**Background**
Club racers fit small four-cylinder engines to light cars. The standard clutch slips when hot, and its heavy flywheel slows the engine's response. We need a dry racing clutch, supplied with its flywheel, that fits the existing crankshaft, starter, gearbox shaft and release bearing. We expect to sell 3,000 sets a year.

**Goals**
- Carry 190 N m of engine torque and hold at least 250 N m before slipping, new or worn.
- Run at 8,500 rpm and survive 1.5 times that speed.
- Weigh no more than 10 kg, with the flywheel under 5 kg.
- Release with at most 2.8 kN at the bearing and 10 mm of its travel, leaving at least 1.2 mm of total gap at the friction faces.
- Allow 0.6 mm of wear on each friction face.
- Give at least 4 degrees each way in twist, without reaching a stop below 250 N m.
- Cost no more than €300 to make.

**Constraints** (distances are forward from the crankshaft flange face)
- Crankshaft: 80 mm flange, 4 mm deep register; eight M12 x 1 bolts on a 62 mm circle, heads 17 mm across and up to 12 mm high.
- Starter: 112 teeth, module 2.5, 20 degrees; the pinion covers 18 to 30 mm and puts up to 200 N m on the ring.
- Gearbox shaft: spline DIN 5480 W26 x 1 x 24, from 20 to 60 mm; its 15 mm nose needs support between 1 and 10 mm.
- Release bearing: pushes toward the engine on a ring 52 to 60 mm across, working between 55 and 85 mm. The pedal stop is adjustable.
- Nothing may stand beyond 85 mm, new or worn.
- Surroundings: -30 to 150 °C, with friction dust.
- Flywheel and clutch are replaced separately, so each is balanced alone to G16 at 8,500 rpm.

## Design

**Holding 250 N m in one disc**

I measure heights from the back edge of the flywheel's boss. The crankshaft flange enters a 4 mm recess, so its face lies at height 4.

Torque capacity is the number of faces times friction, clamp load and mean radius. Pads between radius 70 and 100 have a mean radius of 86 mm. With two faces, a friction coefficient of 0.28 and 7.3 kN, they hold 2 x 0.28 x 7,300 x 0.086 = 350 N m. That leaves room for fade: 250 N m still holds at a coefficient of 0.20, or 0.22 at the worst clamp load.

A twin-disc clutch would need less clamp load. But a second 4.8 mm disc and a 6 mm plate between them add about 11 mm, and twice the wear makes the release parts climb twice as far. The worn clutch would stand about 93 mm from the flange, where 85 is allowed. One disc it is.

A full ring of organic lining would carry 7,300 N on 16,000 mm², or 0.46 MPa. That is above the 0.3 MPa or so that I trust such linings with. I use six sintered bronze pads a side, which work at about 0.84 MPa. Each is 1.3 mm thick on a 0.5 mm steel back, and the rivet heads lie 0.8 mm below the surface. With a 1.2 mm carrier between, the disc measures 4.8 mm. The flat carrier has no axial cushion, so take-up will be sharp. I accept that for racing.

**Clamp load that survives wear**

Wear of 0.8 mm a face lets the pressure plate sink 1.6 mm. Suppose nine coil springs supply the 7.3 kN, 811 N each, in the 18 mm above the plate. With 4 mm wire, a 20 mm mean diameter and two active turns, the rate is 160 N/mm. Wear then costs each spring 256 N, and the clutch holds only 240 N m. They would also need separate release levers.

A diaphragm spring does both jobs. Mine is 2.5 mm thick and 192 mm across. Its free cone is 2.7 mm at the pressure plate's ridge, which makes the whole cone about 1.8 thicknesses high. At that ratio the load rises to a peak and then falls as the spring is pressed flat. I clamp it nearly flat, so wear first raises the load and releasing lowers it. I estimate 7.3 kN new, 8.4 half worn and 7.4 worn, all to be tested.

The spring rocks between two wire rings at radius 75.9. The ridge is at 89 and the release bearing pushes at about 28, so the lever ratio is 47.9 / 13.1 = 3.66. Of 8.8 mm of stroke I allow 3 mm for flex and play, which leaves 5.8 / 3.66 = 1.6 mm of lift.

Nine studs carry the lower ring, passing through windows at every second slit. These windows also centre the spring, with 0.1 mm of play each side.

**Room for the crankshaft bolts**

The bolt heads stand right behind the disc's damper, so I dish the flywheel. Its friction face is 20 mm above the bolt seats. A 12 mm head then clears the damper springs by 4.2 mm, and by 3.4 after the lower pads have worn.

At 1.5 times top speed the rim moves at 190 m/s. For a plain disc with a small bore, the peak stress is about 0.825 x 7,850 x 190² = 234 MPa. Grey iron has little left at that figure. An aluminium flywheel would be lighter, but needs a separate steel tooth ring and friction face, and 5 kg does not demand it. For the price I choose one forging in 42CrMo4, quenched and tempered, with the teeth hobbed into its rim. It weighs 4.2 kg. The teeth are 8 mm wide: 200 N m gives 1,430 N at the pitch circle and about 160 MPa at the root.

**The cover, and keeping it centred**

For equal bending stiffness, a 7 mm aluminium crown needs about 4.9 mm of steel, at twice the weight. That would add roughly 0.9 kg and bring the set almost to the 10 kg limit. I use 6061-T6. Machining from bar would start with 5.1 kg of metal to leave under 1 kg, so the cost aim points to a forged cup, then turning and milling.

Six M8 bolts at 29 N m pull about 18 kN each. A bare head would press on the aluminium with some 240 MPa, close to yield. A 16.6 mm wedge-lock washer brings this to 115 MPa.

The bolt holes have 0.25 mm of radial play. On about 3.3 kg of clutch that could mean 825 g mm of unbalance, so three 5 mm dowels centre the cover. One is offset the other way, and the cover fits in one position only.

Three packs of two spring-steel straps drive the pressure plate. They pull in tension if the engine turns clockwise seen from the gearbox; most car engines turn the other way, so unless the buyer confirms this I mirror them. Being bent when clamped, they draw the plate back on release. The plate is ductile iron, sand cast and machined all over.

**Taking the jolt**

Six coil springs at radius 41 sit between the hub flange and two side plates. At 5.5 degrees each has closed 3.9 mm beyond its 0.4 mm of preload. At 318 N/mm they give 6 x 318 x 4.34 x 0.041 = 340 N m. A conical washer presses friction rings on the hub with 1,100 N, adding 15 N m. So the stops meet at 355 N m, just above the slip torque of new pads. Six 9 mm pins are both the stops and the spacers of the plates.

The hub is a 42CrMo4 forging with a through bore, so its spline can be broached. The side plates are 2.5 mm C45 with lips that cradle the springs. Both come from the same press tools and differ only in the bore, which saves a tool set. The carrier is laser cut, since 3,000 a year would hardly repay a blanking die. One pad and one back serve all twelve places.

The pilot bearing is a bought 6002. Bolts, screws, dowels, pad rivets and the conical washer are bought too.

**Putting it together**

1. Rivet the pads in pairs to the carrier.
2. Lay the carrier on the drive plate and stand the stop pins in both. Add the conical washer, friction bush, hub, springs, friction washer and retaining plate, then rivet the pins.
3. Rivet the straps to the cover. Add the upper ring, diaphragm and lower ring, and rivet the studs.
4. Screw the pressure plate to the straps through the cover's access holes, with the plate on a centring jig. Balance this group.
5. Balance the flywheel with its dowels in, and press in the bearing.
6. Bolt the flywheel to the crankshaft, centre the disc, lower the cover onto the dowels and tighten the bolts crosswise in stages.

**Against the brief**

- Holding torque: to be tested. I calculate 350 N m new and 355 worn, at rest. With every height at its worst tolerance I estimate 6.8 kN, still about 325 N m. Spinning throws the raised fingers outward and so further up, which presses the plate harder but adds to the release load. That load at 8,500 rpm must still be worked out.
- Speed and 1.5 times overspeed: to be tested.
- Mass: met, 9.05 kg of 10, with the flywheel at 4.2 of 5.
- Release travel: met at 8.8 mm of 10. Load, estimated at up to 2.5 kN at rest, and gap, calculated at 1.6 mm, are to be tested.
- Wear: met, 0.8 mm a face for the 0.6 asked.
- Twist: 5.5 degrees against 4, met; the 355 N m at the stops is to be tested.
- Cost: not costed, so quotes must still be compared with the €300. The forgings, shared press tools, laser-cut carrier and repeated pads serve it.
- Crankshaft, starter and nose: met, with the teeth at 20 to 28 mm and the bearing at 1 to 10. The 160 MPa at the teeth is calculated; doubled for the notch, it is half the steel's yield of about 650.
- Gearbox shaft: the hub slides onto it, but the hub's grooves have straight flanks and the shaft's teeth curved ones, so how they bear under torque is to be calculated and tested, or the grooves cut to DIN 5480.
- Height: met. Worn finger tips rise 1.6 x 3.66 = 5.9 mm, to 76.4 mm from the flange, of 85 allowed. The release bearing works between about 62 and 76 mm.
- Temperature and dust: to be tested. The friction bush has 0.25 mm of play in the drive plate so that it slides when hot. The 6002 needs seals and grease rated for 150 °C.
- Balance: to be tested. I allow 30 g mm on the flywheel and 60 on the clutch, but 0.02 mm of dowel play can add about as much again to the clutch once fitted. The brief sets G16 for each part alone, but a closer fit in the dowel holes would lower the fitted figure.

Two weak spots remain. At full release I estimate 1,210 MPa in the diaphragm against a yield of 1,340, so the pedal stop must be set to 8.8 mm and not left at 10. With under a tenth in hand, that stress and its fatigue need a full calculation. And half-worn pads slip at about 400 N m, above the damper's 355, so the stop pins take the last 45 N m, about 135 N each.

design.py (build123d, millimetres) builds the pieces and their assembly, and ends with product, the parts list, where each made piece names the folder of its shop programs. Its other words: bodies: what moves as one, the first standing still; joins: how the copies of a body hold; joints: a tree, each at 0 in the pose drawn; after: joints that move first; holds_by: the pair that keeps a setting, or hand, or load; flexible: thin and springy; stops: copies that meet at the end of a range; springs: their two ends; order: each copy with the way it comes from, and how far; show: about six seconds of the product at work; set: formed after fitting; window: a spring in windows of both bodies; hosted: borne by the machine named in part_of; part_of: the larger machine; yearly: how many are made in a year; spec: the ratings, loads, sizes and flows of such a product; tolerances: datums, sizes and fits that matter, by piece.

FILE: design.py
"""Single-plate racing clutch with flywheel. Turned pieces stand on the crankshaft's axis, z, at their fitted height."""
from math import atan, cos, degrees, pi, radians, sin, tan

from build123d import *


# Flywheel
TEETH, MODULE, PRESSURE_ANGLE, BACKLASH, TOOTH_ROOT, TOOTH_CHAMFER = 112, 2.5, 20, 0.25, 0.6, 0.8
FLYWHEEL_R = MODULE * (TEETH + 2) / 2
RIM_Z0, RIM_Z1 = 24, 32
FRICTION_Z, FRICTION_R0, FRICTION_R1 = 34, 68, 101  # raised friction ring
WEB_Z, WEB_R, BOSS_R, BOSS_H, BLEND_R = 14, 44, 46, 6, 6  # dished centre: bolt heads up to 12 high clear the worn disc
CRANK_D, CRANK_DEPTH = 80, 4  # H7 register for the crankshaft flange
CRANK_BOLTS, CRANK_PCD, CRANK_HOLE = 8, 62, 12.5  # for the engine's M12 x 1 bolts, with 17 mm twelve-point or socket heads
BEARING_D, BEARING_RACE, BEARING_BORE, BEARING_W, BEARING_LIP_D = 32, 20.4, 15, 9, 28  # sealed pilot bearing 6002, clearance C3
BEARING_GRIP, EDGE = 0.02, 0.5  # the bearing's seat is N6
DOWEL_D, DOWEL_L, DOWEL_LEAD, DOWEL_GRIP = 5, 16, 1, 0.02  # ISO 8734 m6 pins that carry and centre the cover
DOWEL_OFFSETS = 9.5, 9.5, -9.5  # beside every second bolt; the odd one lets the cover on one way only

# Friction disc
DISC_R, PADDLES = 100, 6
PAD_R0, PAD_ANGLE, PAD_T, PAD_BACK, PAD_CORNER = 70, 36, 1.3, 0.5, 4
PAD_RIVET_D, PAD_RIVET_HEAD, PAD_RIVET_K = 3, 5.5, 0.5  # thin-headed lining rivet, sunk 0.8 for wear
PAD_RIVET_RADII, PAD_RIVET_ANGLE, PAD_HOLE, PAD_WELL = (78, 92), 10, 3.2, 6.5
CARRIER_T, CARRIER_BORE_R, PADDLE_ANGLE, PADDLE_ROOT_R = 1.2, 46, 38, 5
DISC_ANGLE = 57
CARRIER_Z = FRICTION_Z + PAD_T + PAD_BACK
CARRIER_TOP = CARRIER_Z + CARRIER_T
DISC_TOP = CARRIER_TOP + PAD_BACK + PAD_T

# Hub and damper
SPLINES, SPLINE_D, SPLINE_BORE = 24, 26.4, 24  # slides on a gearbox shaft DIN 5480 W26 x 1 x 24, whose tips are 25.8 and roots 23.8 across
SPLINE_GAP, SPLINE_ROOT, SPLINE_LEAD = 2.25, 0.75, 1.3  # a groove's width at the bore and at its bottom, 0.15 over the tooth's; straight flanks
HUB_D, HUB_Z0, HUB_Z1, HUB_NOSE = 35, 32.5, 55, 2.5
FLANGE_R, FLANGE_T = 58, 6
WASHER_D, WASHER_BORE, WASHER_T = 56, 35.5, 2  # friction washer, and the friction bush's flange
BUSH_D, BUSH_BORE, BUSH_PLAY, BUSH_DRAFT, KEY_W, KEY_H = 41, 35.2, 0.25, 0.6, 5, 1.5  # the bush centres the disc on the hub and slides on the drive plate's keys, hot or cold
CONE_D, CONE_BORE, CONE_T, CONE_H, CONE_FREE, CONE_LOAD = 56, 41.5, 1, 1.4, 2.6, 1100  # conical washer: 15 N m of friction
SPRINGS, SPRING_R, SPRING_D, SPRING_L = 6, 41, 22.5, 26
SPRING_WIRE, SPRING_COILS, SPRING_FREE = 4.5, 2.25, 26.4
DAMPER_R, SIDE_T, PLATE_BORE, PLATE_WINDOW, WINDOW_R, WINDOW_CORNER = 65, 2.5, 36, 26.5, 2.5, 0.8  # drive plate and retaining plate
LIP_L, LIP_H, LIP_SLOPE, LIP_BEND, LIP_PLAY = 16, 3.5, 45, 3, 0.5  # lips along both plates' windows, which cradle the springs
LIP_IN, LIP_OUT = 10.3, 7.5  # their edges, from a spring's axis
HUB_WINDOW = 24  # its outer wall backs the spring at speed
PIN_R, PIN_D, PIN_TAIL, PIN_HOLE, PIN_HEAD, PIN_HEAD_H = 56, 9, 6, 6.1, 9, 1.8
TWIST, NOTCH_W = 5.5, 10  # the damper's travel each way; springs and friction carry 355 N m at the stops
PIN_ANGLE = 180 / SPRINGS
NOTCH_ANGLE = TWIST - degrees((NOTCH_W - PIN_D) / 2 / PIN_R)
FLANGE_Z = CARRIER_Z + CONE_H + WASHER_T
DAMPER_GAP = CONE_H + 2 * WASHER_T + FLANGE_T
SPRING_Z = CARRIER_Z + DAMPER_GAP / 2
PIN_L = DAMPER_GAP - CARRIER_T

# Cover
COVER_R, OPENING_R, CROWN_Z, CROWN_R, CROWN_ROUND = 120, 58.5, 74, 100.5, 4
SHOULDER_R, SHOULDER_Z, SHOULDER_ROUND, BRIM_Z = 102.5, 64.5, 3, 60
CEILING_Z, CAVITY_R, CAVITY_ROUND, UNDERSIDE_Z = 67, 97, 1.5, 53.5
OPENING_LAND, OPENING_RELIEF = 3.5, 5.5  # bevel that clears the fingers
GROOVE_R, GROOVE_DEPTH = 2, 0.5  # seat of the upper pivot ring
LEG_W, LEG_ROOT, LEG_R, FOOT_R, DOWEL_HOLE, DOWEL_DEPTH = 28, 2, 103, 118, 5.05, 10
BOLTS, BOLT_R, BOLT_ANGLE, BOLT_HOLE, POCKET_W, POCKET_Z, POCKET_ROUND = 6, 111, 10, 8.5, 19, 56.5, 1
BOLT_D, BOLT_L = 8, 35  # six bolts of class 10.9 at 29 N m, without which the clutch does not clamp
LOCK_D, LOCK_BORE, LOCK_T = 16.6, 8.7, 2.5  # wedge-lock washer pair DIN 25201-4 for M8
STUDS, STUD_R, STUD_ANGLE, STUD_HOLE, SEAT_D, SEAT_DEPTH = 9, 69, 20, 6.1, 14, 1
STRAPS, STRAP_R, RIVET_ANGLE, SCREW_ANGLE, ACCESS_D, RIVET_SEAT_Z = 3, 110, 24, 56, 15, 59

# Diaphragm spring and its pivot
FINGERS, SLIT_W, TIP_R, TIP_FLAT_R, TIP_Z = 18, 3.2, 26, 30, 74.5
DIAPHRAGM_R, DIAPHRAGM_T, FINGER_ROOT_R, FINGER_BEND = 96, 2.5, 64, 15
FREE_CONE, PRESS_IN = 2.7, 0.3  # how far the ring sinks at the ridge when free, and as drawn
EYE_L, EYE_W, EYE_CORNER = 11, 10.2, 4  # window at the end of each slit; its sides centre the spring on the studs, hot or cold
STUD_SHANK, STUD_HEAD, STUD_HEAD_H, STUD_BORE, STUD_BORE_DEPTH = 6, 8, 3, 2.8, 3
STUD_SHOULDER, STUD_FOOT, STUD_FOOT_H, STUD_FILLET, RING_WIRE = 10, 17.5, 3, 1.2, 3.5
PIVOT_PLAY, RING_PLAY = 0.15, 0.15  # room for the diaphragm's free cone between its rings, and for the rings round the studs
RING_R = STUD_R + (STUD_SHOULDER + RING_WIRE) / 2 + RING_PLAY
RING_Z = CEILING_Z + GROOVE_DEPTH - RING_WIRE / 2
DIAPHRAGM_Z = RING_Z - RING_WIRE / 2 - DIAPHRAGM_T
STUD_GRIP = CEILING_Z - DIAPHRAGM_Z + RING_WIRE + PIVOT_PLAY

# Pressure plate and straps
PLATE_T, RIDGE_R, RIDGE_LAND, RIDGE_CREST, RIDGE_SLOPE, RIDGE_ROOT = 10, 89, 0.6, 2.5, 20, 3
LUG_W, LUG_ROOT = 18, 5.5
STRAP_W, STRAP_T, STRAP_HOLE, STRAP_FLAT, STRAP_BEND_R, LEAVES = 14, 0.8, 6.1, 8, 10, 2
RIVET_D, RIVET_HEAD, RIVET_HEAD_H = 6, 11.5, 3
RIVET_TAIL, RIVET_TAIL_H = 9, 3
SCREW_D, SCREW_L = 6, 10  # button head screws with a heat-proof thread lock
LUG_Z = DISC_TOP + PLATE_T
STRAP_L = 2 * STRAP_R * sin(radians(SCREW_ANGLE - RIVET_ANGLE) / 2)
STRAP_Z = UNDERSIDE_Z - LEAVES * STRAP_T
STRAP_DROP = STRAP_Z - LUG_Z
STROKE, LOST_STROKE = 8.8, 3  # of the release bearing, and what fingers, cover and pivot play take up of it
LEVER = (RING_R - (TIP_R + TIP_FLAT_R) / 2) / (RIDGE_R - RING_R)
LIFT = round((STROKE - LOST_STROKE) / LEVER, 1)

# Ratings: pressed flat, the diaphragm clamps with 7.3 kN (8.4 on half-worn pads, 7.4 on worn ones), which holds some 350 N m; 2.1 to 2.5 kN on its fingers release it.
CLAMP_LOAD, ENGINE_TORQUE = 7300, 190
FLYWHEEL_UNBALANCE, COVER_UNBALANCE = 30, 60  # g mm left after balancing: G6.3 for the flywheel, G16 for the built-up cover


def polar(r, angle):
    return r * cos(radians(angle)), r * sin(radians(angle))


def around(count, angle=0, r=0, z=0):
    """Places evenly spaced round the axis, each with its x pointing outward."""
    return [Rot(Z=angle + 360 * k / count) * Pos(r, 0, z) for k in range(count)]


def dowel_places(z=0):
    return [place * Pos(Y=offset) for place, offset in zip(around(len(DOWEL_OFFSETS), BOLT_ANGLE, BOLT_R, z), DOWEL_OFFSETS)]


def rounded(*corners):
    """A face from (x, y) or (x, y, corner radius)."""
    with BuildSketch() as sketch:
        Polygon(*[c[:2] for c in corners], align=None)
        for x, y, radius in (c for c in corners if len(c) == 3):
            fillet(sketch.vertices().sort_by_distance((x, y, 0))[0], radius)
    return sketch.face()


def section(*corners):
    """A half section in the XZ plane from (r, z) or (r, z, corner radius)."""
    return Plane.XZ * rounded(*corners)


def sector(r0, r1, angle):
    """A part of a ring, centred on +x."""
    with BuildSketch() as sketch:
        Polygon((0, 0), polar(2 * r1, -angle / 2), polar(2 * r1, angle / 2), align=None)
        Circle(r1, mode=Mode.INTERSECT)
        Circle(r0, mode=Mode.SUBTRACT)
    return sketch.sketch


def flywheel_section(stock=0):
    """stock: what is left on the friction face, in the bearing's seat and in the register for grinding."""
    lip_z, face, seat, register = WEB_Z - BEARING_W, FRICTION_Z + stock, (BEARING_D - BEARING_GRIP) / 2 - stock, CRANK_D / 2 - stock
    return section(
        (BEARING_LIP_D / 2, CRANK_DEPTH), (register, CRANK_DEPTH, EDGE), (register, EDGE), (register + EDGE, 0),
        (BOSS_R, 0), (BOSS_R, BOSS_H, 2), (FRICTION_R0, RIM_Z0, BLEND_R), (FLYWHEEL_R - TOOTH_CHAMFER, RIM_Z0),
        (FLYWHEEL_R, RIM_Z0 + TOOTH_CHAMFER), (FLYWHEEL_R, RIM_Z1 - TOOTH_CHAMFER), (FLYWHEEL_R - TOOTH_CHAMFER, RIM_Z1),
        (FRICTION_R1, RIM_Z1, EDGE), (FRICTION_R1, face - EDGE), (FRICTION_R1 - EDGE, face), (FRICTION_R0, face),
        (WEB_R, WEB_Z, BLEND_R), (seat + EDGE, WEB_Z), (seat, WEB_Z - EDGE), (seat, lip_z), (BEARING_LIP_D / 2, lip_z))


def tooth_gap():
    """One involute gap of the starter ring, centred on +x."""
    pitch_r, alpha = MODULE * TEETH / 2, radians(PRESSURE_ANGLE)
    flank = []
    for r in (pitch_r - 1.25 * MODULE, pitch_r, pitch_r + 1.1 * MODULE):
        roll = ((r / (pitch_r * cos(alpha))) ** 2 - 1) ** 0.5
        flank.append(polar(r, degrees((pi * MODULE / 2 + BACKLASH) / (2 * pitch_r) + roll - atan(roll) - tan(alpha) + alpha)))
    other = [(x, -y) for x, y in flank]
    with BuildSketch() as gap:
        with BuildLine():
            for side in (flank, other):
                ThreePointArc(*side)
            for end in (0, -1):
                Line(flank[end], other[end])
        make_face()
        fillet(gap.vertices().group_by(Axis.X)[0], TOOTH_ROOT)
    return gap.sketch


def make_flywheel():
    with BuildPart() as flywheel:
        revolve(flywheel_section())
        with BuildSketch(Plane.XY.offset(RIM_Z0)):
            with PolarLocations(0, TEETH, 180 / TEETH):
                add(tooth_gap())
        extrude(amount=RIM_Z1 - RIM_Z0, mode=Mode.SUBTRACT)
        with Locations(around(CRANK_BOLTS, 0, CRANK_PCD / 2, WEB_Z)):
            Hole(CRANK_HOLE / 2)
        with Locations(around(BOLTS, BOLT_ANGLE, BOLT_R, RIM_Z1)):
            Hole(BOLT_D / 2)  # tapped M8
        with Locations(dowel_places(RIM_Z1)):
            Hole((DOWEL_D - DOWEL_GRIP) / 2)
    return flywheel.part


def cover_section():
    return section(
        (OPENING_R, CROWN_Z - OPENING_LAND), (OPENING_R + OPENING_RELIEF, CEILING_Z), (CAVITY_R, CEILING_Z, CAVITY_ROUND),
        (CAVITY_R, UNDERSIDE_Z), (LEG_R, UNDERSIDE_Z, 1), (LEG_R, RIM_Z1 + EDGE), (LEG_R + EDGE, RIM_Z1),
        (FOOT_R, RIM_Z1), (COVER_R, UNDERSIDE_Z), (COVER_R, BRIM_Z, EDGE),
        (SHOULDER_R, SHOULDER_Z, SHOULDER_ROUND), (CROWN_R, CROWN_Z, CROWN_ROUND), (OPENING_R, CROWN_Z, 1))


def make_cover():
    with BuildPart() as gap:  # air gap between two legs
        apex = LEG_W / 2 / sin(pi / BOLTS)
        with BuildSketch(Plane.XY.offset(UNDERSIDE_Z)):
            Polygon((apex, 0), *[Vector(apex, 0) + polar(COVER_R, side * 180 / BOLTS) for side in (-1, 1)], align=None)
        extrude(amount=-UNDERSIDE_Z)
        fillet(gap.edges().group_by(Axis.Z)[-1].sort_by(Axis.X)[:2], LEG_ROOT)
    with BuildPart() as pocket:
        with BuildSketch(Plane.XY.offset(POCKET_Z)):
            SlotCenterToCenter(POCKET_W, POCKET_W)
        extrude(amount=CROWN_Z - POCKET_Z)
        fillet(pocket.edges().group_by(Axis.Z)[0], POCKET_ROUND)
    with BuildPart() as cover:
        revolve(cover_section())
        with Locations((0, 0, CEILING_Z + GROOVE_DEPTH - GROOVE_R)):
            Torus(RING_R, GROOVE_R, mode=Mode.SUBTRACT)
        with PolarLocations(0, BOLTS, BOLT_ANGLE + 180 / BOLTS):
            add(gap.part, mode=Mode.SUBTRACT)
        with PolarLocations(BOLT_R + POCKET_W / 2, BOLTS, BOLT_ANGLE):
            add(pocket.part, mode=Mode.SUBTRACT)
        with Locations(dowel_places(RIM_Z1)):
            Hole(DOWEL_HOLE / 2, DOWEL_DEPTH)
        with Locations(around(BOLTS, BOLT_ANGLE, BOLT_R, POCKET_Z)):
            Hole(BOLT_HOLE / 2)
        with Locations(around(STUDS, STUD_ANGLE, STUD_R, CROWN_Z)):
            CounterBoreHole(STUD_HOLE / 2, SEAT_D / 2, SEAT_DEPTH)
        with Locations(around(STRAPS, RIVET_ANGLE, STRAP_R, CROWN_Z)):
            CounterBoreHole(STRAP_HOLE / 2, ACCESS_D / 2, CROWN_Z - RIVET_SEAT_Z)
        with Locations(around(STRAPS, SCREW_ANGLE, STRAP_R, CROWN_Z)):
            Hole(ACCESS_D / 2)
    return cover.part


def diaphragm_skin(side):
    """Corners of the upper (1) or lower (-1) face as clamped: the ring is nearly flat, the fingers rise to level tips."""
    ring = [(r, DIAPHRAGM_Z + DIAPHRAGM_T / 2 + (RING_R - r) * PRESS_IN / (RIDGE_R - RING_R)) for r in (DIAPHRAGM_R, FINGER_ROOT_R)]
    half, tip = side * DIAPHRAGM_T / 2, TIP_Z - DIAPHRAGM_T / 2
    shift = half * tan(atan((tip - ring[1][1]) / (FINGER_ROOT_R - TIP_FLAT_R)) / 2)
    return [(DIAPHRAGM_R, ring[0][1] + half), (FINGER_ROOT_R + shift, ring[1][1] + half, FINGER_BEND - half),
            (TIP_FLAT_R + shift, tip + half, FINGER_BEND + half), (TIP_R, tip + half)]


def diaphragm_slit():
    with BuildSketch() as slit:
        with Locations((STUD_R, 0)):
            RectangleRounded(EYE_L, EYE_W, EYE_CORNER)
            Rectangle(STUD_R - TIP_R + SLIT_W, SLIT_W, align=(Align.MAX, Align.CENTER))
    return slit.sketch


def make_diaphragm():
    with BuildPart() as diaphragm:
        revolve(section(*diaphragm_skin(1), *diaphragm_skin(-1)[::-1]))
        with BuildSketch():
            with PolarLocations(0, FINGERS, STUD_ANGLE):
                add(diaphragm_slit())
        extrude(amount=TIP_Z, mode=Mode.SUBTRACT)
    return diaphragm.part


def make_pivot_ring():
    """Butt welded, so that it stays closed at speed."""
    with BuildPart() as ring:
        with BuildSketch(Plane.XZ):
            with Locations((RING_R, 0)):
                Circle(RING_WIRE / 2)
        revolve()
    return ring.part


def make_pivot_stud():
    """As riveted; the shoulder that meets the cover lies at z = 0."""
    seat = CROWN_Z - SEAT_DEPTH - CEILING_Z
    top, foot = seat + STUD_HEAD_H, -STUD_GRIP - STUD_FOOT_H
    with BuildPart() as stud:
        revolve(section(
            (0, foot), (STUD_FOOT / 2, foot, EDGE), (STUD_FOOT / 2, -STUD_GRIP), (STUD_SHOULDER / 2, -STUD_GRIP, STUD_FILLET),
            (STUD_SHOULDER / 2, 0), (STUD_SHANK / 2, 0), (STUD_SHANK / 2, seat), (STUD_HEAD / 2, seat), (STUD_HEAD / 2, top, 0.8),
            (STUD_BORE / 2, top), (STUD_BORE / 2, top - STUD_BORE_DEPTH), (0, top - STUD_BORE_DEPTH)))
    return stud.part


def plate_section():
    """The ring of the pressure plate, with the ridge that the diaphragm bears on."""
    slope = radians(RIDGE_SLOPE)
    shoulder = RIDGE_CREST * tan(pi / 4 - slope / 2) + RIDGE_LAND / 2
    foot = shoulder + (DIAPHRAGM_Z - LUG_Z) * tan(slope)
    return section(
        (FRICTION_R0, DISC_TOP), (DISC_R, DISC_TOP), (DISC_R, LUG_Z), (RIDGE_R + foot, LUG_Z, RIDGE_ROOT),
        (RIDGE_R + shoulder, DIAPHRAGM_Z, RIDGE_CREST), (RIDGE_R - shoulder, DIAPHRAGM_Z, RIDGE_CREST),
        (RIDGE_R - foot, LUG_Z, RIDGE_ROOT), (FRICTION_R0, LUG_Z))


def plate_outline():
    with BuildSketch() as outline:
        Circle(DISC_R)
        with PolarLocations(STRAP_R - LUG_W / 2, STRAPS, SCREW_ANGLE):
            SlotCenterToCenter(LUG_W, LUG_W)
        fillet([v for v in outline.vertices() if abs(Vector(v).length - DISC_R) < 1e-3 and abs(v.Y) > 1], LUG_ROOT)
    return outline.sketch


def make_pressure_plate():
    """Machined all over, so that it runs true."""
    with BuildPart() as plate:
        with BuildSketch(Plane.XY.offset(DISC_TOP)):
            add(plate_outline())
        extrude(amount=PLATE_T)
        revolve(plate_section())
        with Locations((0, 0, LUG_Z)):
            Hole(FRICTION_R0)
        with Locations(around(STRAPS, SCREW_ANGLE, STRAP_R, LUG_Z)):
            Hole(SCREW_D / 2)  # tapped M6
    return plate.part


def strap_outline(length):
    with BuildSketch() as outline:
        with Locations((length / 2, 0)):
            SlotCenterToCenter(length, STRAP_W)
        with Locations((0, 0), (length, 0)):
            Circle(STRAP_HOLE / 2, mode=Mode.SUBTRACT)
    return outline.sketch


def make_strap():
    """One leaf as the clamped plate bends it; the rivet's hole is at the origin."""
    bends = (STRAP_FLAT, 0), (STRAP_L - STRAP_FLAT, -STRAP_DROP)
    with BuildPart() as strap:
        side = section(
            (-STRAP_W, 0), *[(x, z, STRAP_BEND_R) for x, z in bends], (STRAP_L + STRAP_W, -STRAP_DROP),
            (STRAP_L + STRAP_W, STRAP_T - STRAP_DROP), *[(x, z + STRAP_T, STRAP_BEND_R) for x, z in bends[::-1]], (-STRAP_W, STRAP_T))
        extrude(side, amount=STRAP_W, both=True)
        extrude(strap_outline(STRAP_L), amount=STRAP_W, both=True, mode=Mode.INTERSECT)
    return strap.part


def flat_rivet(shank, grip, head, head_h, tail, tail_h, edge):
    """A flat-headed rivet as set, gripping from z = 0 down."""
    with BuildPart() as rivet:
        revolve(section(
            (0, -grip - tail_h), (tail / 2, -grip - tail_h, edge), (tail / 2, -grip), (shank / 2, -grip), (shank / 2, 0),
            (head / 2, 0), (head / 2, head_h, edge), (0, head_h)))
    return rivet.part


def make_strap_rivet():
    return flat_rivet(RIVET_D, RIVET_SEAT_Z - STRAP_Z, RIVET_HEAD, RIVET_HEAD_H, RIVET_TAIL, RIVET_TAIL_H, EDGE)


def make_pad_rivet():
    return flat_rivet(PAD_RIVET_D, CARRIER_T + 2 * PAD_BACK, PAD_RIVET_HEAD, PAD_RIVET_K, PAD_RIVET_HEAD, PAD_RIVET_K, 0.2)


def hub_section():
    r, bore, top = HUB_D / 2, SPLINE_BORE / 2, FLANGE_Z + FLANGE_T
    return section(
        (bore, HUB_Z0 + EDGE), (bore + EDGE, HUB_Z0), (r, HUB_Z0, EDGE), (r, FLANGE_Z, EDGE), (FLANGE_R, FLANGE_Z),
        (FLANGE_R, top), (r, top, EDGE), (r, HUB_Z1, HUB_NOSE), (bore + SPLINE_LEAD, HUB_Z1), (bore, HUB_Z1 - SPLINE_LEAD))


def spline_points():
    gap, root = degrees(SPLINE_GAP / SPLINE_BORE), degrees(SPLINE_ROOT / SPLINE_D)
    groove = (SPLINE_BORE, -gap), (SPLINE_D, -root), (SPLINE_D, root), (SPLINE_BORE, gap)
    return [polar(d / 2, 360 * k / SPLINES + a) for k in range(SPLINES) for d, a in groove]


def hub_window():
    with BuildSketch() as window:
        with Locations((SPRING_R, 0)):
            Rectangle(HUB_WINDOW, SPRING_L - 2 * WINDOW_R)
            with GridLocations(0, SPRING_L - 2 * WINDOW_R, 1, 2):  # relieved corners leave the spring a flat seat
                SlotCenterToCenter(SPRING_D, 2 * WINDOW_R)
    return window.sketch


def hub_notch():
    with BuildSketch() as notch:
        SlotArc(CenterArc((0, 0), PIN_R, PIN_ANGLE - NOTCH_ANGLE, 2 * NOTCH_ANGLE), NOTCH_W)
    return notch.sketch

def make_hub():
    with BuildPart() as hub:
        revolve(hub_section())
        with BuildSketch():
            Polygon(*spline_points(), align=None)
            with PolarLocations(0, SPRINGS):
                add(hub_window())
                add(hub_notch())
        extrude(amount=HUB_Z1, mode=Mode.SUBTRACT)
    return hub.part


def pad_rivet_points():
    return [polar(r, side * PAD_RIVET_ANGLE) for r in PAD_RIVET_RADII for side in (-1, 1)]


def make_carrier():
    with BuildPart() as carrier:
        with BuildSketch() as blank:
            Circle(DAMPER_R)
            with PolarLocations(0, PADDLES):
                add(sector(SPRING_R, DISC_R, PADDLE_ANGLE))
            fillet([v for v in blank.vertices() if Vector(v).length < PAD_R0], PADDLE_ROOT_R)
            fillet([v for v in blank.vertices() if Vector(v).length > PAD_R0], PAD_CORNER)
            Circle(CARRIER_BORE_R, mode=Mode.SUBTRACT)
            with PolarLocations(SPRING_R, SPRINGS):
                RectangleRounded(PLATE_WINDOW, SPRING_L + WINDOW_R, WINDOW_R, mode=Mode.SUBTRACT)
            with PolarLocations(PIN_R, SPRINGS, PIN_ANGLE):
                Circle(PIN_HOLE / 2, mode=Mode.SUBTRACT)
            with PolarLocations(0, PADDLES), Locations(pad_rivet_points()):
                Circle(PAD_HOLE / 2, mode=Mode.SUBTRACT)
        extrude(amount=CARRIER_T)
    return carrier.part


def window_bulges(level):
    """The six bulges whose flanks become the lips, under a plate's inner face (level 0) or its outer one (level SIDE_T)."""
    slope, edge = radians(LIP_SLOPE), PLATE_WINDOW / 2 + 1
    shift, run = level * tan(slope / 2), LIP_H / tan(slope)
    root, end = (SPRING_D / 2 + LIP_PLAY - DAMPER_GAP / 2 * cos(slope)) / sin(slope) + shift, LIP_L / 2 + run + shift
    across = [(edge, -1), (edge, level), (root, level, LIP_BEND + SIDE_T - level), (root - run, level + LIP_H)]
    along = [(end, -1), (end, level), (end - run, level + LIP_H)]
    across, along = (section(*half, *[(-x, *rest) for x, *rest in half[::-1]]) for half in (across, along))
    with BuildPart() as bulge:
        extrude(across, amount=SPRING_L, both=True)
        extrude(Rot(Z=90) * along, amount=PLATE_WINDOW, both=True, mode=Mode.INTERSECT)
    return [place * bulge.part for place in around(SPRINGS, 0, SPRING_R)]


def plate_windows():
    half = [(-LIP_IN, SPRING_L / 2, WINDOW_CORNER), (PLATE_WINDOW / 2, SPRING_L / 2, WINDOW_R), (PLATE_WINDOW / 2, LIP_L / 2, WINDOW_CORNER), (LIP_OUT, LIP_L / 2)]
    window = rounded(*half[::-1], *[(x, -y, *radius) for x, y, *radius in half])
    return [place * window for place in around(SPRINGS, 0, SPRING_R)]


def side_plate(bore):
    """A plate of the damper, with its inner face at z = 0."""
    outer, inner, windows = window_bulges(SIDE_T), window_bulges(0), plate_windows()
    with BuildPart() as plate:
        with BuildSketch():
            Circle(DAMPER_R)
            add(bore, mode=Mode.SUBTRACT)
            with PolarLocations(PIN_R, SPRINGS, PIN_ANGLE):
                Circle(PIN_HOLE / 2, mode=Mode.SUBTRACT)
        extrude(amount=SIDE_T)
        add(outer)
        split(bisect_by=Plane.XY)
        add(inner, mode=Mode.SUBTRACT)
        extrude(windows, amount=SIDE_T + LIP_H, mode=Mode.SUBTRACT)
    return plate.part


def keyed_circle(play=0):
    """The friction bush's collar or, with play, the drive plate's bore, whose keys enter it."""
    with BuildSketch() as collar:
        Circle((BUSH_D + play) / 2)
        with PolarLocations((BUSH_D + play) / 2, SPRINGS, PIN_ANGLE):
            RectangleRounded(2 * KEY_H, KEY_W - play, EDGE, mode=Mode.SUBTRACT)
    return collar.sketch


def make_retaining_plate():
    return side_plate(Circle(PLATE_BORE / 2))


def make_drive_plate():
    return side_plate(keyed_circle(BUSH_PLAY))


def pad_outline(hole):
    with BuildSketch() as outline:
        add(sector(PAD_R0, DISC_R, PAD_ANGLE))
        fillet(outline.vertices(), PAD_CORNER)
        with Locations(pad_rivet_points()):
            Circle(hole / 2, mode=Mode.SUBTRACT)
    return outline.sketch


def make_pad():
    with BuildPart() as pad:
        extrude(pad_outline(PAD_WELL), amount=PAD_T)
    return pad.part


def make_pad_back():
    """The steel plate that a pad is sintered onto and riveted by."""
    with BuildPart() as back:
        extrude(pad_outline(PAD_HOLE), amount=PAD_BACK)
    return back.part


def make_stop_pin():
    """As riveted at both ends; its body stands on the carrier and spaces the plates."""
    low, high = -CARRIER_T - SIDE_T, PIN_L + SIDE_T
    with BuildPart() as pin:
        revolve(section(
            (0, low - PIN_HEAD_H), (PIN_HEAD / 2, low - PIN_HEAD_H, EDGE), (PIN_HEAD / 2, low), (PIN_TAIL / 2, low), (PIN_TAIL / 2, 0),
            (PIN_D / 2, 0), (PIN_D / 2, PIN_L), (PIN_TAIL / 2, PIN_L), (PIN_TAIL / 2, high), (PIN_HEAD / 2, high),
            (PIN_HEAD / 2, high + PIN_HEAD_H, EDGE), (0, high + PIN_HEAD_H)))
    return pin.part


def make_friction_bush():
    with BuildPart() as bush:
        with BuildSketch():
            Circle(WASHER_D / 2)
        extrude(amount=WASHER_T)
        with BuildSketch():
            add(keyed_circle())
            Circle(BUSH_BORE / 2, mode=Mode.SUBTRACT)
        extrude(amount=-CONE_H - SIDE_T, taper=BUSH_DRAFT)
        with Locations((0, 0, WASHER_T)):
            CounterSinkHole(BUSH_BORE / 2, BUSH_BORE / 2 + EDGE, counter_sink_angle=90)
    return bush.part


def make_dowel():
    r = DOWEL_D / 2
    with BuildPart() as dowel:
        revolve(section((0, 0), (r, 0, 0.4), (r, DOWEL_L - DOWEL_LEAD), (r - DOWEL_LEAD * tan(radians(15)), DOWEL_L), (0, DOWEL_L)))
    return dowel.part


def tube(outside, bore, length):
    with BuildPart() as part:
        with BuildSketch():
            Circle(outside / 2)
            Circle(bore / 2, mode=Mode.SUBTRACT)
        extrude(amount=length)
    return part.part


def make_friction_washer():
    return tube(WASHER_D, WASHER_BORE, WASHER_T)


def make_lock_washer():
    return tube(LOCK_D, LOCK_BORE, LOCK_T)


def make_bearing_outer():
    return tube(BEARING_D, BEARING_RACE + 0.1, BEARING_W)


def make_bearing_inner():
    return tube(BEARING_RACE, BEARING_BORE, BEARING_W)


def make_damper_spring():
    return tube(SPRING_D, SPRING_D - 2 * SPRING_WIRE, SPRING_L)


def make_conical_washer():
    with BuildPart() as washer:
        revolve(section((CONE_D / 2, 0), (CONE_D / 2, CONE_T), (CONE_BORE / 2, CONE_H), (CONE_BORE / 2, CONE_H - CONE_T)))
    return washer.part


def socket_screw(d, length, head, socket, depth):
    """head: the corners of the head's half section, from its seat up."""
    with BuildPart() as screw:
        revolve(section((0, -length), (d / 2 - 0.6, -length), (d / 2, 0.6 - length), (d / 2, 0), *head, (0, head[-1][1])))
        with BuildSketch(Plane.XY.offset(head[-1][1])):
            RegularPolygon(socket / 2, 6, major_radius=False)
        extrude(amount=-depth, mode=Mode.SUBTRACT)
    return screw.part


def make_cover_bolt():
    return socket_screw(BOLT_D, BOLT_L, [(6.5, 0), (6.5, 7.2), (5.8, 8)], 6, 4.4)


def make_strap_screw():
    return socket_screw(SCREW_D, SCREW_L, [(5.25, 0), (5.25, 0.5), (4.5, 2.2, 3), (2.4, 3.3)], 4, 2)


PAD_PLACES = around(PADDLES, DISC_ANGLE, 0, CARRIER_TOP) + [place * Rot(X=180) for place in around(PADDLES, DISC_ANGLE, 0, CARRIER_Z)]
STRAP_PLACES = [place * Pos(Z=leaf * STRAP_T) * Rot(Z=90 + (SCREW_ANGLE - RIVET_ANGLE) / 2)
                for place in around(STRAPS, RIVET_ANGLE, STRAP_R, STRAP_Z) for leaf in range(LEAVES)]
SPRING_PLACES = [place * Pos(Y=SPRING_L / 2) * Rot(X=90) for place in around(SPRINGS, DISC_ANGLE, SPRING_R, SPRING_Z)]

if __name__ == "__main__":
    pad, back, pad_rivet, pin = make_pad(), make_pad_back(), make_pad_rivet(), make_stop_pin()
    dowel, spring, ring, stud = make_dowel(), make_damper_spring(), make_pivot_ring(), make_pivot_stud()
    strap, rivet, screw, lock, bolt = make_strap(), make_strap_rivet(), make_strap_screw(), make_lock_washer(), make_cover_bolt()
    assembly = Compound(children=[
        Location() * make_flywheel(),  # Flywheel-1
        Pos(Z=WEB_Z - BEARING_W) * make_bearing_outer(),  # Pilot bearing-1
        Pos(Z=WEB_Z - BEARING_W) * make_bearing_inner(),  # Pilot bearing inner ring-1
        *[place * dowel for place in dowel_places(RIM_Z0)],  # Dowel
        Rot(Z=DISC_ANGLE) * Pos(Z=CARRIER_Z) * Rot(X=180) * make_drive_plate(),  # Drive plate-1
        Rot(Z=DISC_ANGLE) * Pos(Z=CARRIER_Z) * make_carrier(),  # Carrier-1
        *[place * back for place in PAD_PLACES],  # Pad back
        *[place * Pos(Z=PAD_BACK) * pad for place in PAD_PLACES],  # Pad
        *[place * Pos(point) * pad_rivet for place in around(PADDLES, DISC_ANGLE, 0, CARRIER_TOP + PAD_BACK) for point in pad_rivet_points()],  # Pad rivet
        *[place * pin for place in around(SPRINGS, DISC_ANGLE + PIN_ANGLE, PIN_R, CARRIER_TOP)],  # Stop pin
        Pos(Z=CARRIER_Z) * make_conical_washer(),  # Conical washer-1
        Rot(Z=DISC_ANGLE) * Pos(Z=FLANGE_Z - WASHER_T) * make_friction_bush(),  # Friction bush-1
        Rot(Z=DISC_ANGLE) * make_hub(),  # Hub-1
        *[place * spring for place in SPRING_PLACES],  # Damper spring
        Pos(Z=FLANGE_Z + FLANGE_T) * make_friction_washer(),  # Friction washer-1
        Rot(Z=DISC_ANGLE) * Pos(Z=CARRIER_Z + DAMPER_GAP) * make_retaining_plate(),  # Retaining plate-1
        Location() * make_pressure_plate(),  # Pressure plate-1
        *[place * strap for place in STRAP_PLACES],  # Strap
        *[place * screw for place in around(STRAPS, SCREW_ANGLE, STRAP_R, LUG_Z + LEAVES * STRAP_T)],  # Strap screw with thread lock
        *[place * rivet for place in around(STRAPS, RIVET_ANGLE, STRAP_R, RIVET_SEAT_Z)],  # Strap rivet
        Location() * make_diaphragm(),  # Diaphragm spring-1
        *[Pos(Z=z) * ring for z in (RING_Z, CEILING_Z - STUD_GRIP + RING_WIRE / 2)],  # Pivot ring
        *[place * stud for place in around(STUDS, STUD_ANGLE, STUD_R, CEILING_Z)],  # Pivot stud
        Location() * make_cover(),  # Cover-1
        *[place * lock for place in around(BOLTS, BOLT_ANGLE, BOLT_R, POCKET_Z)],  # Lock washer
        *[place * bolt for place in around(BOLTS, BOLT_ANGLE, BOLT_R, POCKET_Z + LOCK_T)],  # Cover bolt
    ])


def copies(name, count):
    return [f"{name}-{k + 1}" for k in range(count)]


UP, DOWN, AXIS = [0, 0, 1], [0, 0, -1], {"at": [0, 0, 0], "axis": [0, 0, 1]}
PADS, BACKS, PAD_RIVETS = copies("Pad", 2 * PADDLES), copies("Pad back", 2 * PADDLES), copies("Pad rivet", 4 * PADDLES)
PAD_WAYS = [UP] * PADDLES + [DOWN] * PADDLES
PINS, COILS, PIVOT_STUDS = copies("Stop pin", SPRINGS), copies("Damper spring", SPRINGS), copies("Pivot stud", STUDS)
DOWELS = copies("Dowel", len(DOWEL_OFFSETS))
LEAF_SPRINGS, RIVETS, SCREWS = copies("Strap", STRAPS * LEAVES), copies("Strap rivet", STRAPS), copies("Strap screw with thread lock", STRAPS)

product = {
    "name": "Single-plate racing clutch with flywheel",
    "yearly": 3000,
    "part_of": "car engine and gearbox",
    "pieces": {
        "Flywheel": {"folder": "flywheel", "material": "alloy steel 42CrMo4", "finish": "#a09a8f steel"},
        "Cover": {"folder": "cover", "material": "aluminium 6061-T6", "finish": "#a335a6 anodised aluminium"},
        "Diaphragm spring": {"folder": "diaphragm", "material": "spring steel", "finish": "#868686 steel"},
        "Pivot ring": {"folder": "pivot_ring", "material": "steel C45", "finish": "steel"},
        "Pivot stud": {"folder": "pivot_stud", "material": "cold-heading steel C10C", "finish": "#969692 zinc steel", "set": True},
        "Pressure plate": {"folder": "pressure_plate", "material": "ductile iron", "finish": "cast iron"},
        "Strap": {"folder": "strap", "material": "spring steel", "finish": "steel", "flexible": True},
        "Strap rivet": {"folder": "strap_rivet", "material": "cold-heading steel C10C", "finish": "#969692 zinc steel", "set": True},
        "Hub": {"folder": "hub", "material": "alloy steel 42CrMo4", "finish": "#85807a steel"},
        "Carrier": {"folder": "carrier", "material": "spring steel", "finish": "#606060 steel"},
        "Retaining plate": {"folder": "retaining_plate", "material": "steel C45", "finish": "blackened steel"},
        "Drive plate": {"folder": "drive_plate", "material": "steel C45", "finish": "blackened steel"},
        "Pad": {"folder": "pad", "material": "sintered bronze", "finish": "bronze"},
        "Pad back": {"folder": "pad_back", "material": "steel C45", "finish": "copper"},
        "Stop pin": {"folder": "stop_pin", "material": "cold-heading steel C10C", "finish": "steel", "set": True},
        "Friction washer": {"folder": "friction_washer", "material": "bakelite", "finish": "#3a332e plastic"},
        "Friction bush": {"folder": "friction_bush", "material": "bakelite", "finish": "#3a332e plastic"},
        "Damper spring": {"folder": "damper_spring", "material": "spring steel", "finish": "#4a4846 steel"},
        "Conical washer": {"bought": f"disc spring {CONE_D} x {CONE_BORE} x {CONE_T}, free height {CONE_FREE}, {CONE_LOAD} N", "material": "spring steel", "finish": "blackened steel", "grams": 8.5},
        "Dowel": {"bought": f"hardened dowel pin {DOWEL_D} m6 x {DOWEL_L}, steel, ISO 8734", "material": "hardened steel, 60 HRC", "finish": "ground steel", "grams": 2.5},
        "Pad rivet": {"bought": f"clutch lining rivet {PAD_RIVET_D} x 4, flat head {PAD_RIVET_HEAD} x {PAD_RIVET_K}", "material": "steel", "finish": "steel", "grams": 0.4, "set": True},
        "Pilot bearing": {"bought": "BEARING 6002", "finish": "blackened steel"},
        "Pilot bearing inner ring": {"bought": "BEARING 6002"},
        "Strap screw with thread lock": {"bought": f"ISO7380 M{SCREW_D}x{SCREW_L}", "finish": "blackened steel"},
        "Lock washer": {"bought": f"wedge-lock washer pair DIN 25201-4 M{BOLT_D}, {LOCK_BORE} x {LOCK_D} x {LOCK_T}", "material": "steel", "finish": "zinc steel", "grams": 3},
        "Cover bolt": {"bought": f"ISO4762 M{BOLT_D}x{BOLT_L}", "finish": "blackened steel"},
    },
    "bodies": {
        "pilot": ["Pilot bearing inner ring-1"],
        "flywheel": ["Flywheel-1", "Pilot bearing-1", *DOWELS, "Cover-1", "Diaphragm spring-1", *copies("Pivot ring", 2), *PIVOT_STUDS, *LEAF_SPRINGS, *RIVETS, *copies("Lock washer", BOLTS), *copies("Cover bolt", BOLTS)],
        "plate": ["Pressure plate-1", *SCREWS],
        "disc": ["Carrier-1", "Drive plate-1", "Retaining plate-1", "Conical washer-1", "Friction bush-1", "Friction washer-1", *PADS, *BACKS, *PAD_RIVETS, *PINS, *COILS],
        "hub": ["Hub-1"],
    },
    "joins": [  # each pivot ring is also butt welded to itself
        *[[name, "Flywheel-1", "press"] for name in ("Pilot bearing-1", *DOWELS)],
        *[[rivet, "Cover-1", "stake"] for rivet in PIVOT_STUDS + RIVETS],
        *[[pin, plate, "stake"] for pin in PINS for plate in ("Drive plate-1", "Retaining plate-1")],
        *[[pad, back, "braze"] for pad, back in zip(PADS, BACKS)],
        *[[rivet, BACKS[k // 4 + side], "stake"] for k, rivet in enumerate(PAD_RIVETS) for side in (0, PADDLES)],
        *[[RIVETS[k], LEAF_SPRINGS[k * LEAVES], "stake"] for k in range(STRAPS)],
    ],
    "joints": [
        {"name": "spin", "type": "hinge", "on": "pilot", "moves": "flywheel", **AXIS},  # the crankshaft carries the flywheel; the inner ring turns with the gearbox shaft
        {"name": "lift", "type": "slide", "on": "flywheel", "moves": "plate", **AXIS, "range": [0, LIFT]},  # hangs on the straps; the pedal stop in the car ends the lift
        {"name": "slip", "type": "hinge", "on": "flywheel", "moves": "disc", **AXIS, "hosted": True, "after": {"lift": LIFT}, "holds_by": ["Pressure plate-1", "Pad-1"]},
        {"name": "damper", "type": "hinge", "on": "disc", "moves": "hub", **AXIS, "range": [-TWIST, TWIST], "holds_by": "load"},
    ],
    "stops": [
        {"joint": "lift", "at": 0, "between": ["Pressure plate-1", "Pad-1"]},
        *[{"joint": "damper", "at": end, "between": ["Hub-1", "Stop pin-1"]} for end in (-TWIST, TWIST)],
    ],
    "springs": [
        # the diaphragm reacts on the upper pivot ring and presses on the ridge, all round, with FREE_CONE of preload; PRESS_IN of it is drawn
        {"copy": "Diaphragm spring-1", "from": ["flywheel", [RING_R, 0, DIAPHRAGM_Z + DIAPHRAGM_T]], "to": ["plate", [RIDGE_R, 0, DIAPHRAGM_Z]]},
        *[{"copy": name, "from": ["flywheel", place.position], "to": ["plate", (place * Pos(STRAP_L, 0, -STRAP_DROP)).position]} for name, place in zip(LEAF_SPRINGS, STRAP_PLACES)],
        *[{"copy": name, "from": ["disc", place.position], "to": ["hub", (place * Pos(Z=SPRING_L)).position], "window": True} for name, place in zip(COILS, SPRING_PLACES)],
    ],
    "order": [
        *[{"group": f"pad {k}", "steps": [{"put": [BACKS[k]]}, {"put": [PADS[k]], "from": way, "travel": 10}]} for k, way in enumerate(PAD_WAYS)],
        {"group": "disc", "steps": [
            {"put": ["Carrier-1"]},
            *[{"put": [f"@pad {k}"], "from": way, "travel": 10} for k, way in enumerate(PAD_WAYS)],
            {"put": PAD_RIVETS, "from": UP, "travel": 10},
            {"put": ["Drive plate-1"], "from": DOWN, "travel": 20},
            {"put": PINS, "from": UP, "travel": 20},
            {"put": ["Conical washer-1"], "from": UP, "travel": 20},
            {"put": ["Friction bush-1"], "from": UP, "travel": 25},
            {"put": ["Hub-1"], "from": UP, "travel": 30},
            {"put": COILS, "from": UP, "travel": 30},
            {"put": ["Friction washer-1"], "from": UP, "travel": 20},
            {"put": ["Retaining plate-1"], "from": UP, "travel": 20}]},
        {"group": "cover", "steps": [
            {"put": ["Cover-1"]},
            {"put": LEAF_SPRINGS[1::2], "from": DOWN, "travel": 30},
            {"put": LEAF_SPRINGS[::2], "from": DOWN, "travel": 30},
            {"put": RIVETS, "from": UP, "travel": 30},
            {"put": ["Pivot ring-1"], "from": DOWN, "travel": 40},
            {"put": ["Diaphragm spring-1"], "from": DOWN, "travel": 45},
            {"put": ["Pivot ring-2"], "from": DOWN, "travel": 40},
            {"put": PIVOT_STUDS, "from": DOWN, "travel": 50},
            {"put": ["Pressure plate-1"], "from": DOWN, "travel": 40},
            {"put": SCREWS, "from": UP, "travel": 40}]},  # tightened with the plate on a centring jig; the group is then balanced
        {"put": ["Flywheel-1"]},
        {"put": DOWELS, "from": UP, "travel": 20},
        {"put": ["Pilot bearing-1", "Pilot bearing inner ring-1"], "from": UP, "travel": 30},
        {"put": ["@disc"], "from": UP, "travel": 30},
        {"put": ["@cover"], "from": UP, "travel": 50},
        {"put": copies("Lock washer", BOLTS), "from": UP, "travel": 30},
        {"put": copies("Cover bolt", BOLTS), "from": UP, "travel": 60},
    ],
    "tolerances": {"Flywheel": {
        "datums": [[CRANK_PCD / 2 - CRANK_HOLE, 0, CRANK_DEPTH], [CRANK_D / 2, 0, CRANK_DEPTH / 2]],
        "features": [
            {"at": [CRANK_D / 2, 0, CRANK_DEPTH / 2], "size": "H7"},
            {"at": [(BEARING_D - BEARING_GRIP) / 2, 0, WEB_Z - BEARING_W / 2], "size": "JS6", "position": 0.03},
            *[{"at": place.position, "size": [0, DOWEL_GRIP], "position": 0.03} for place in dowel_places((RIM_Z0 + RIM_Z1) / 2)]]}},
    "spec": {
        "size": [2 * FLYWHEEL_R, 2 * FLYWHEEL_R, CROWN_Z - SEAT_DEPTH + STUD_HEAD_H], "grams": 9050, "rpm": 8500, "use": "vehicle", "celsius": [-30, 150],
        "mates": [["Flywheel-1", f"PCD {CRANK_PCD}"]],
        "work": [{"drive": "lift", "by": "foot", "out": "lift", "travel": LIFT}],  # through the car's pedal and release bearing, which moves the fingers by STROKE
        "loads": [{"joint": "damper", "newton_metres": ENGINE_TORQUE}, {"on": "Pressure plate-1", "newtons": CLAMP_LOAD, "way": DOWN}],
    },
    "show": [
        {"move": {"spin": -150}, "seconds": 1.25, "steady": True},
        {"move": {"spin": -240, "lift": LIFT}, "seconds": 0.75, "steady": True},
        {"move": {"spin": -420, "slip": 180}, "seconds": 1.5, "steady": True},
        {"move": {"spin": -510, "lift": 0}, "seconds": 0.75, "steady": True},
        {"move": {"spin": -600, "damper": TWIST}, "seconds": 0.75, "steady": True},
        {"move": {"spin": -720, "damper": 0}, "seconds": 1, "steady": True},
    ],
}
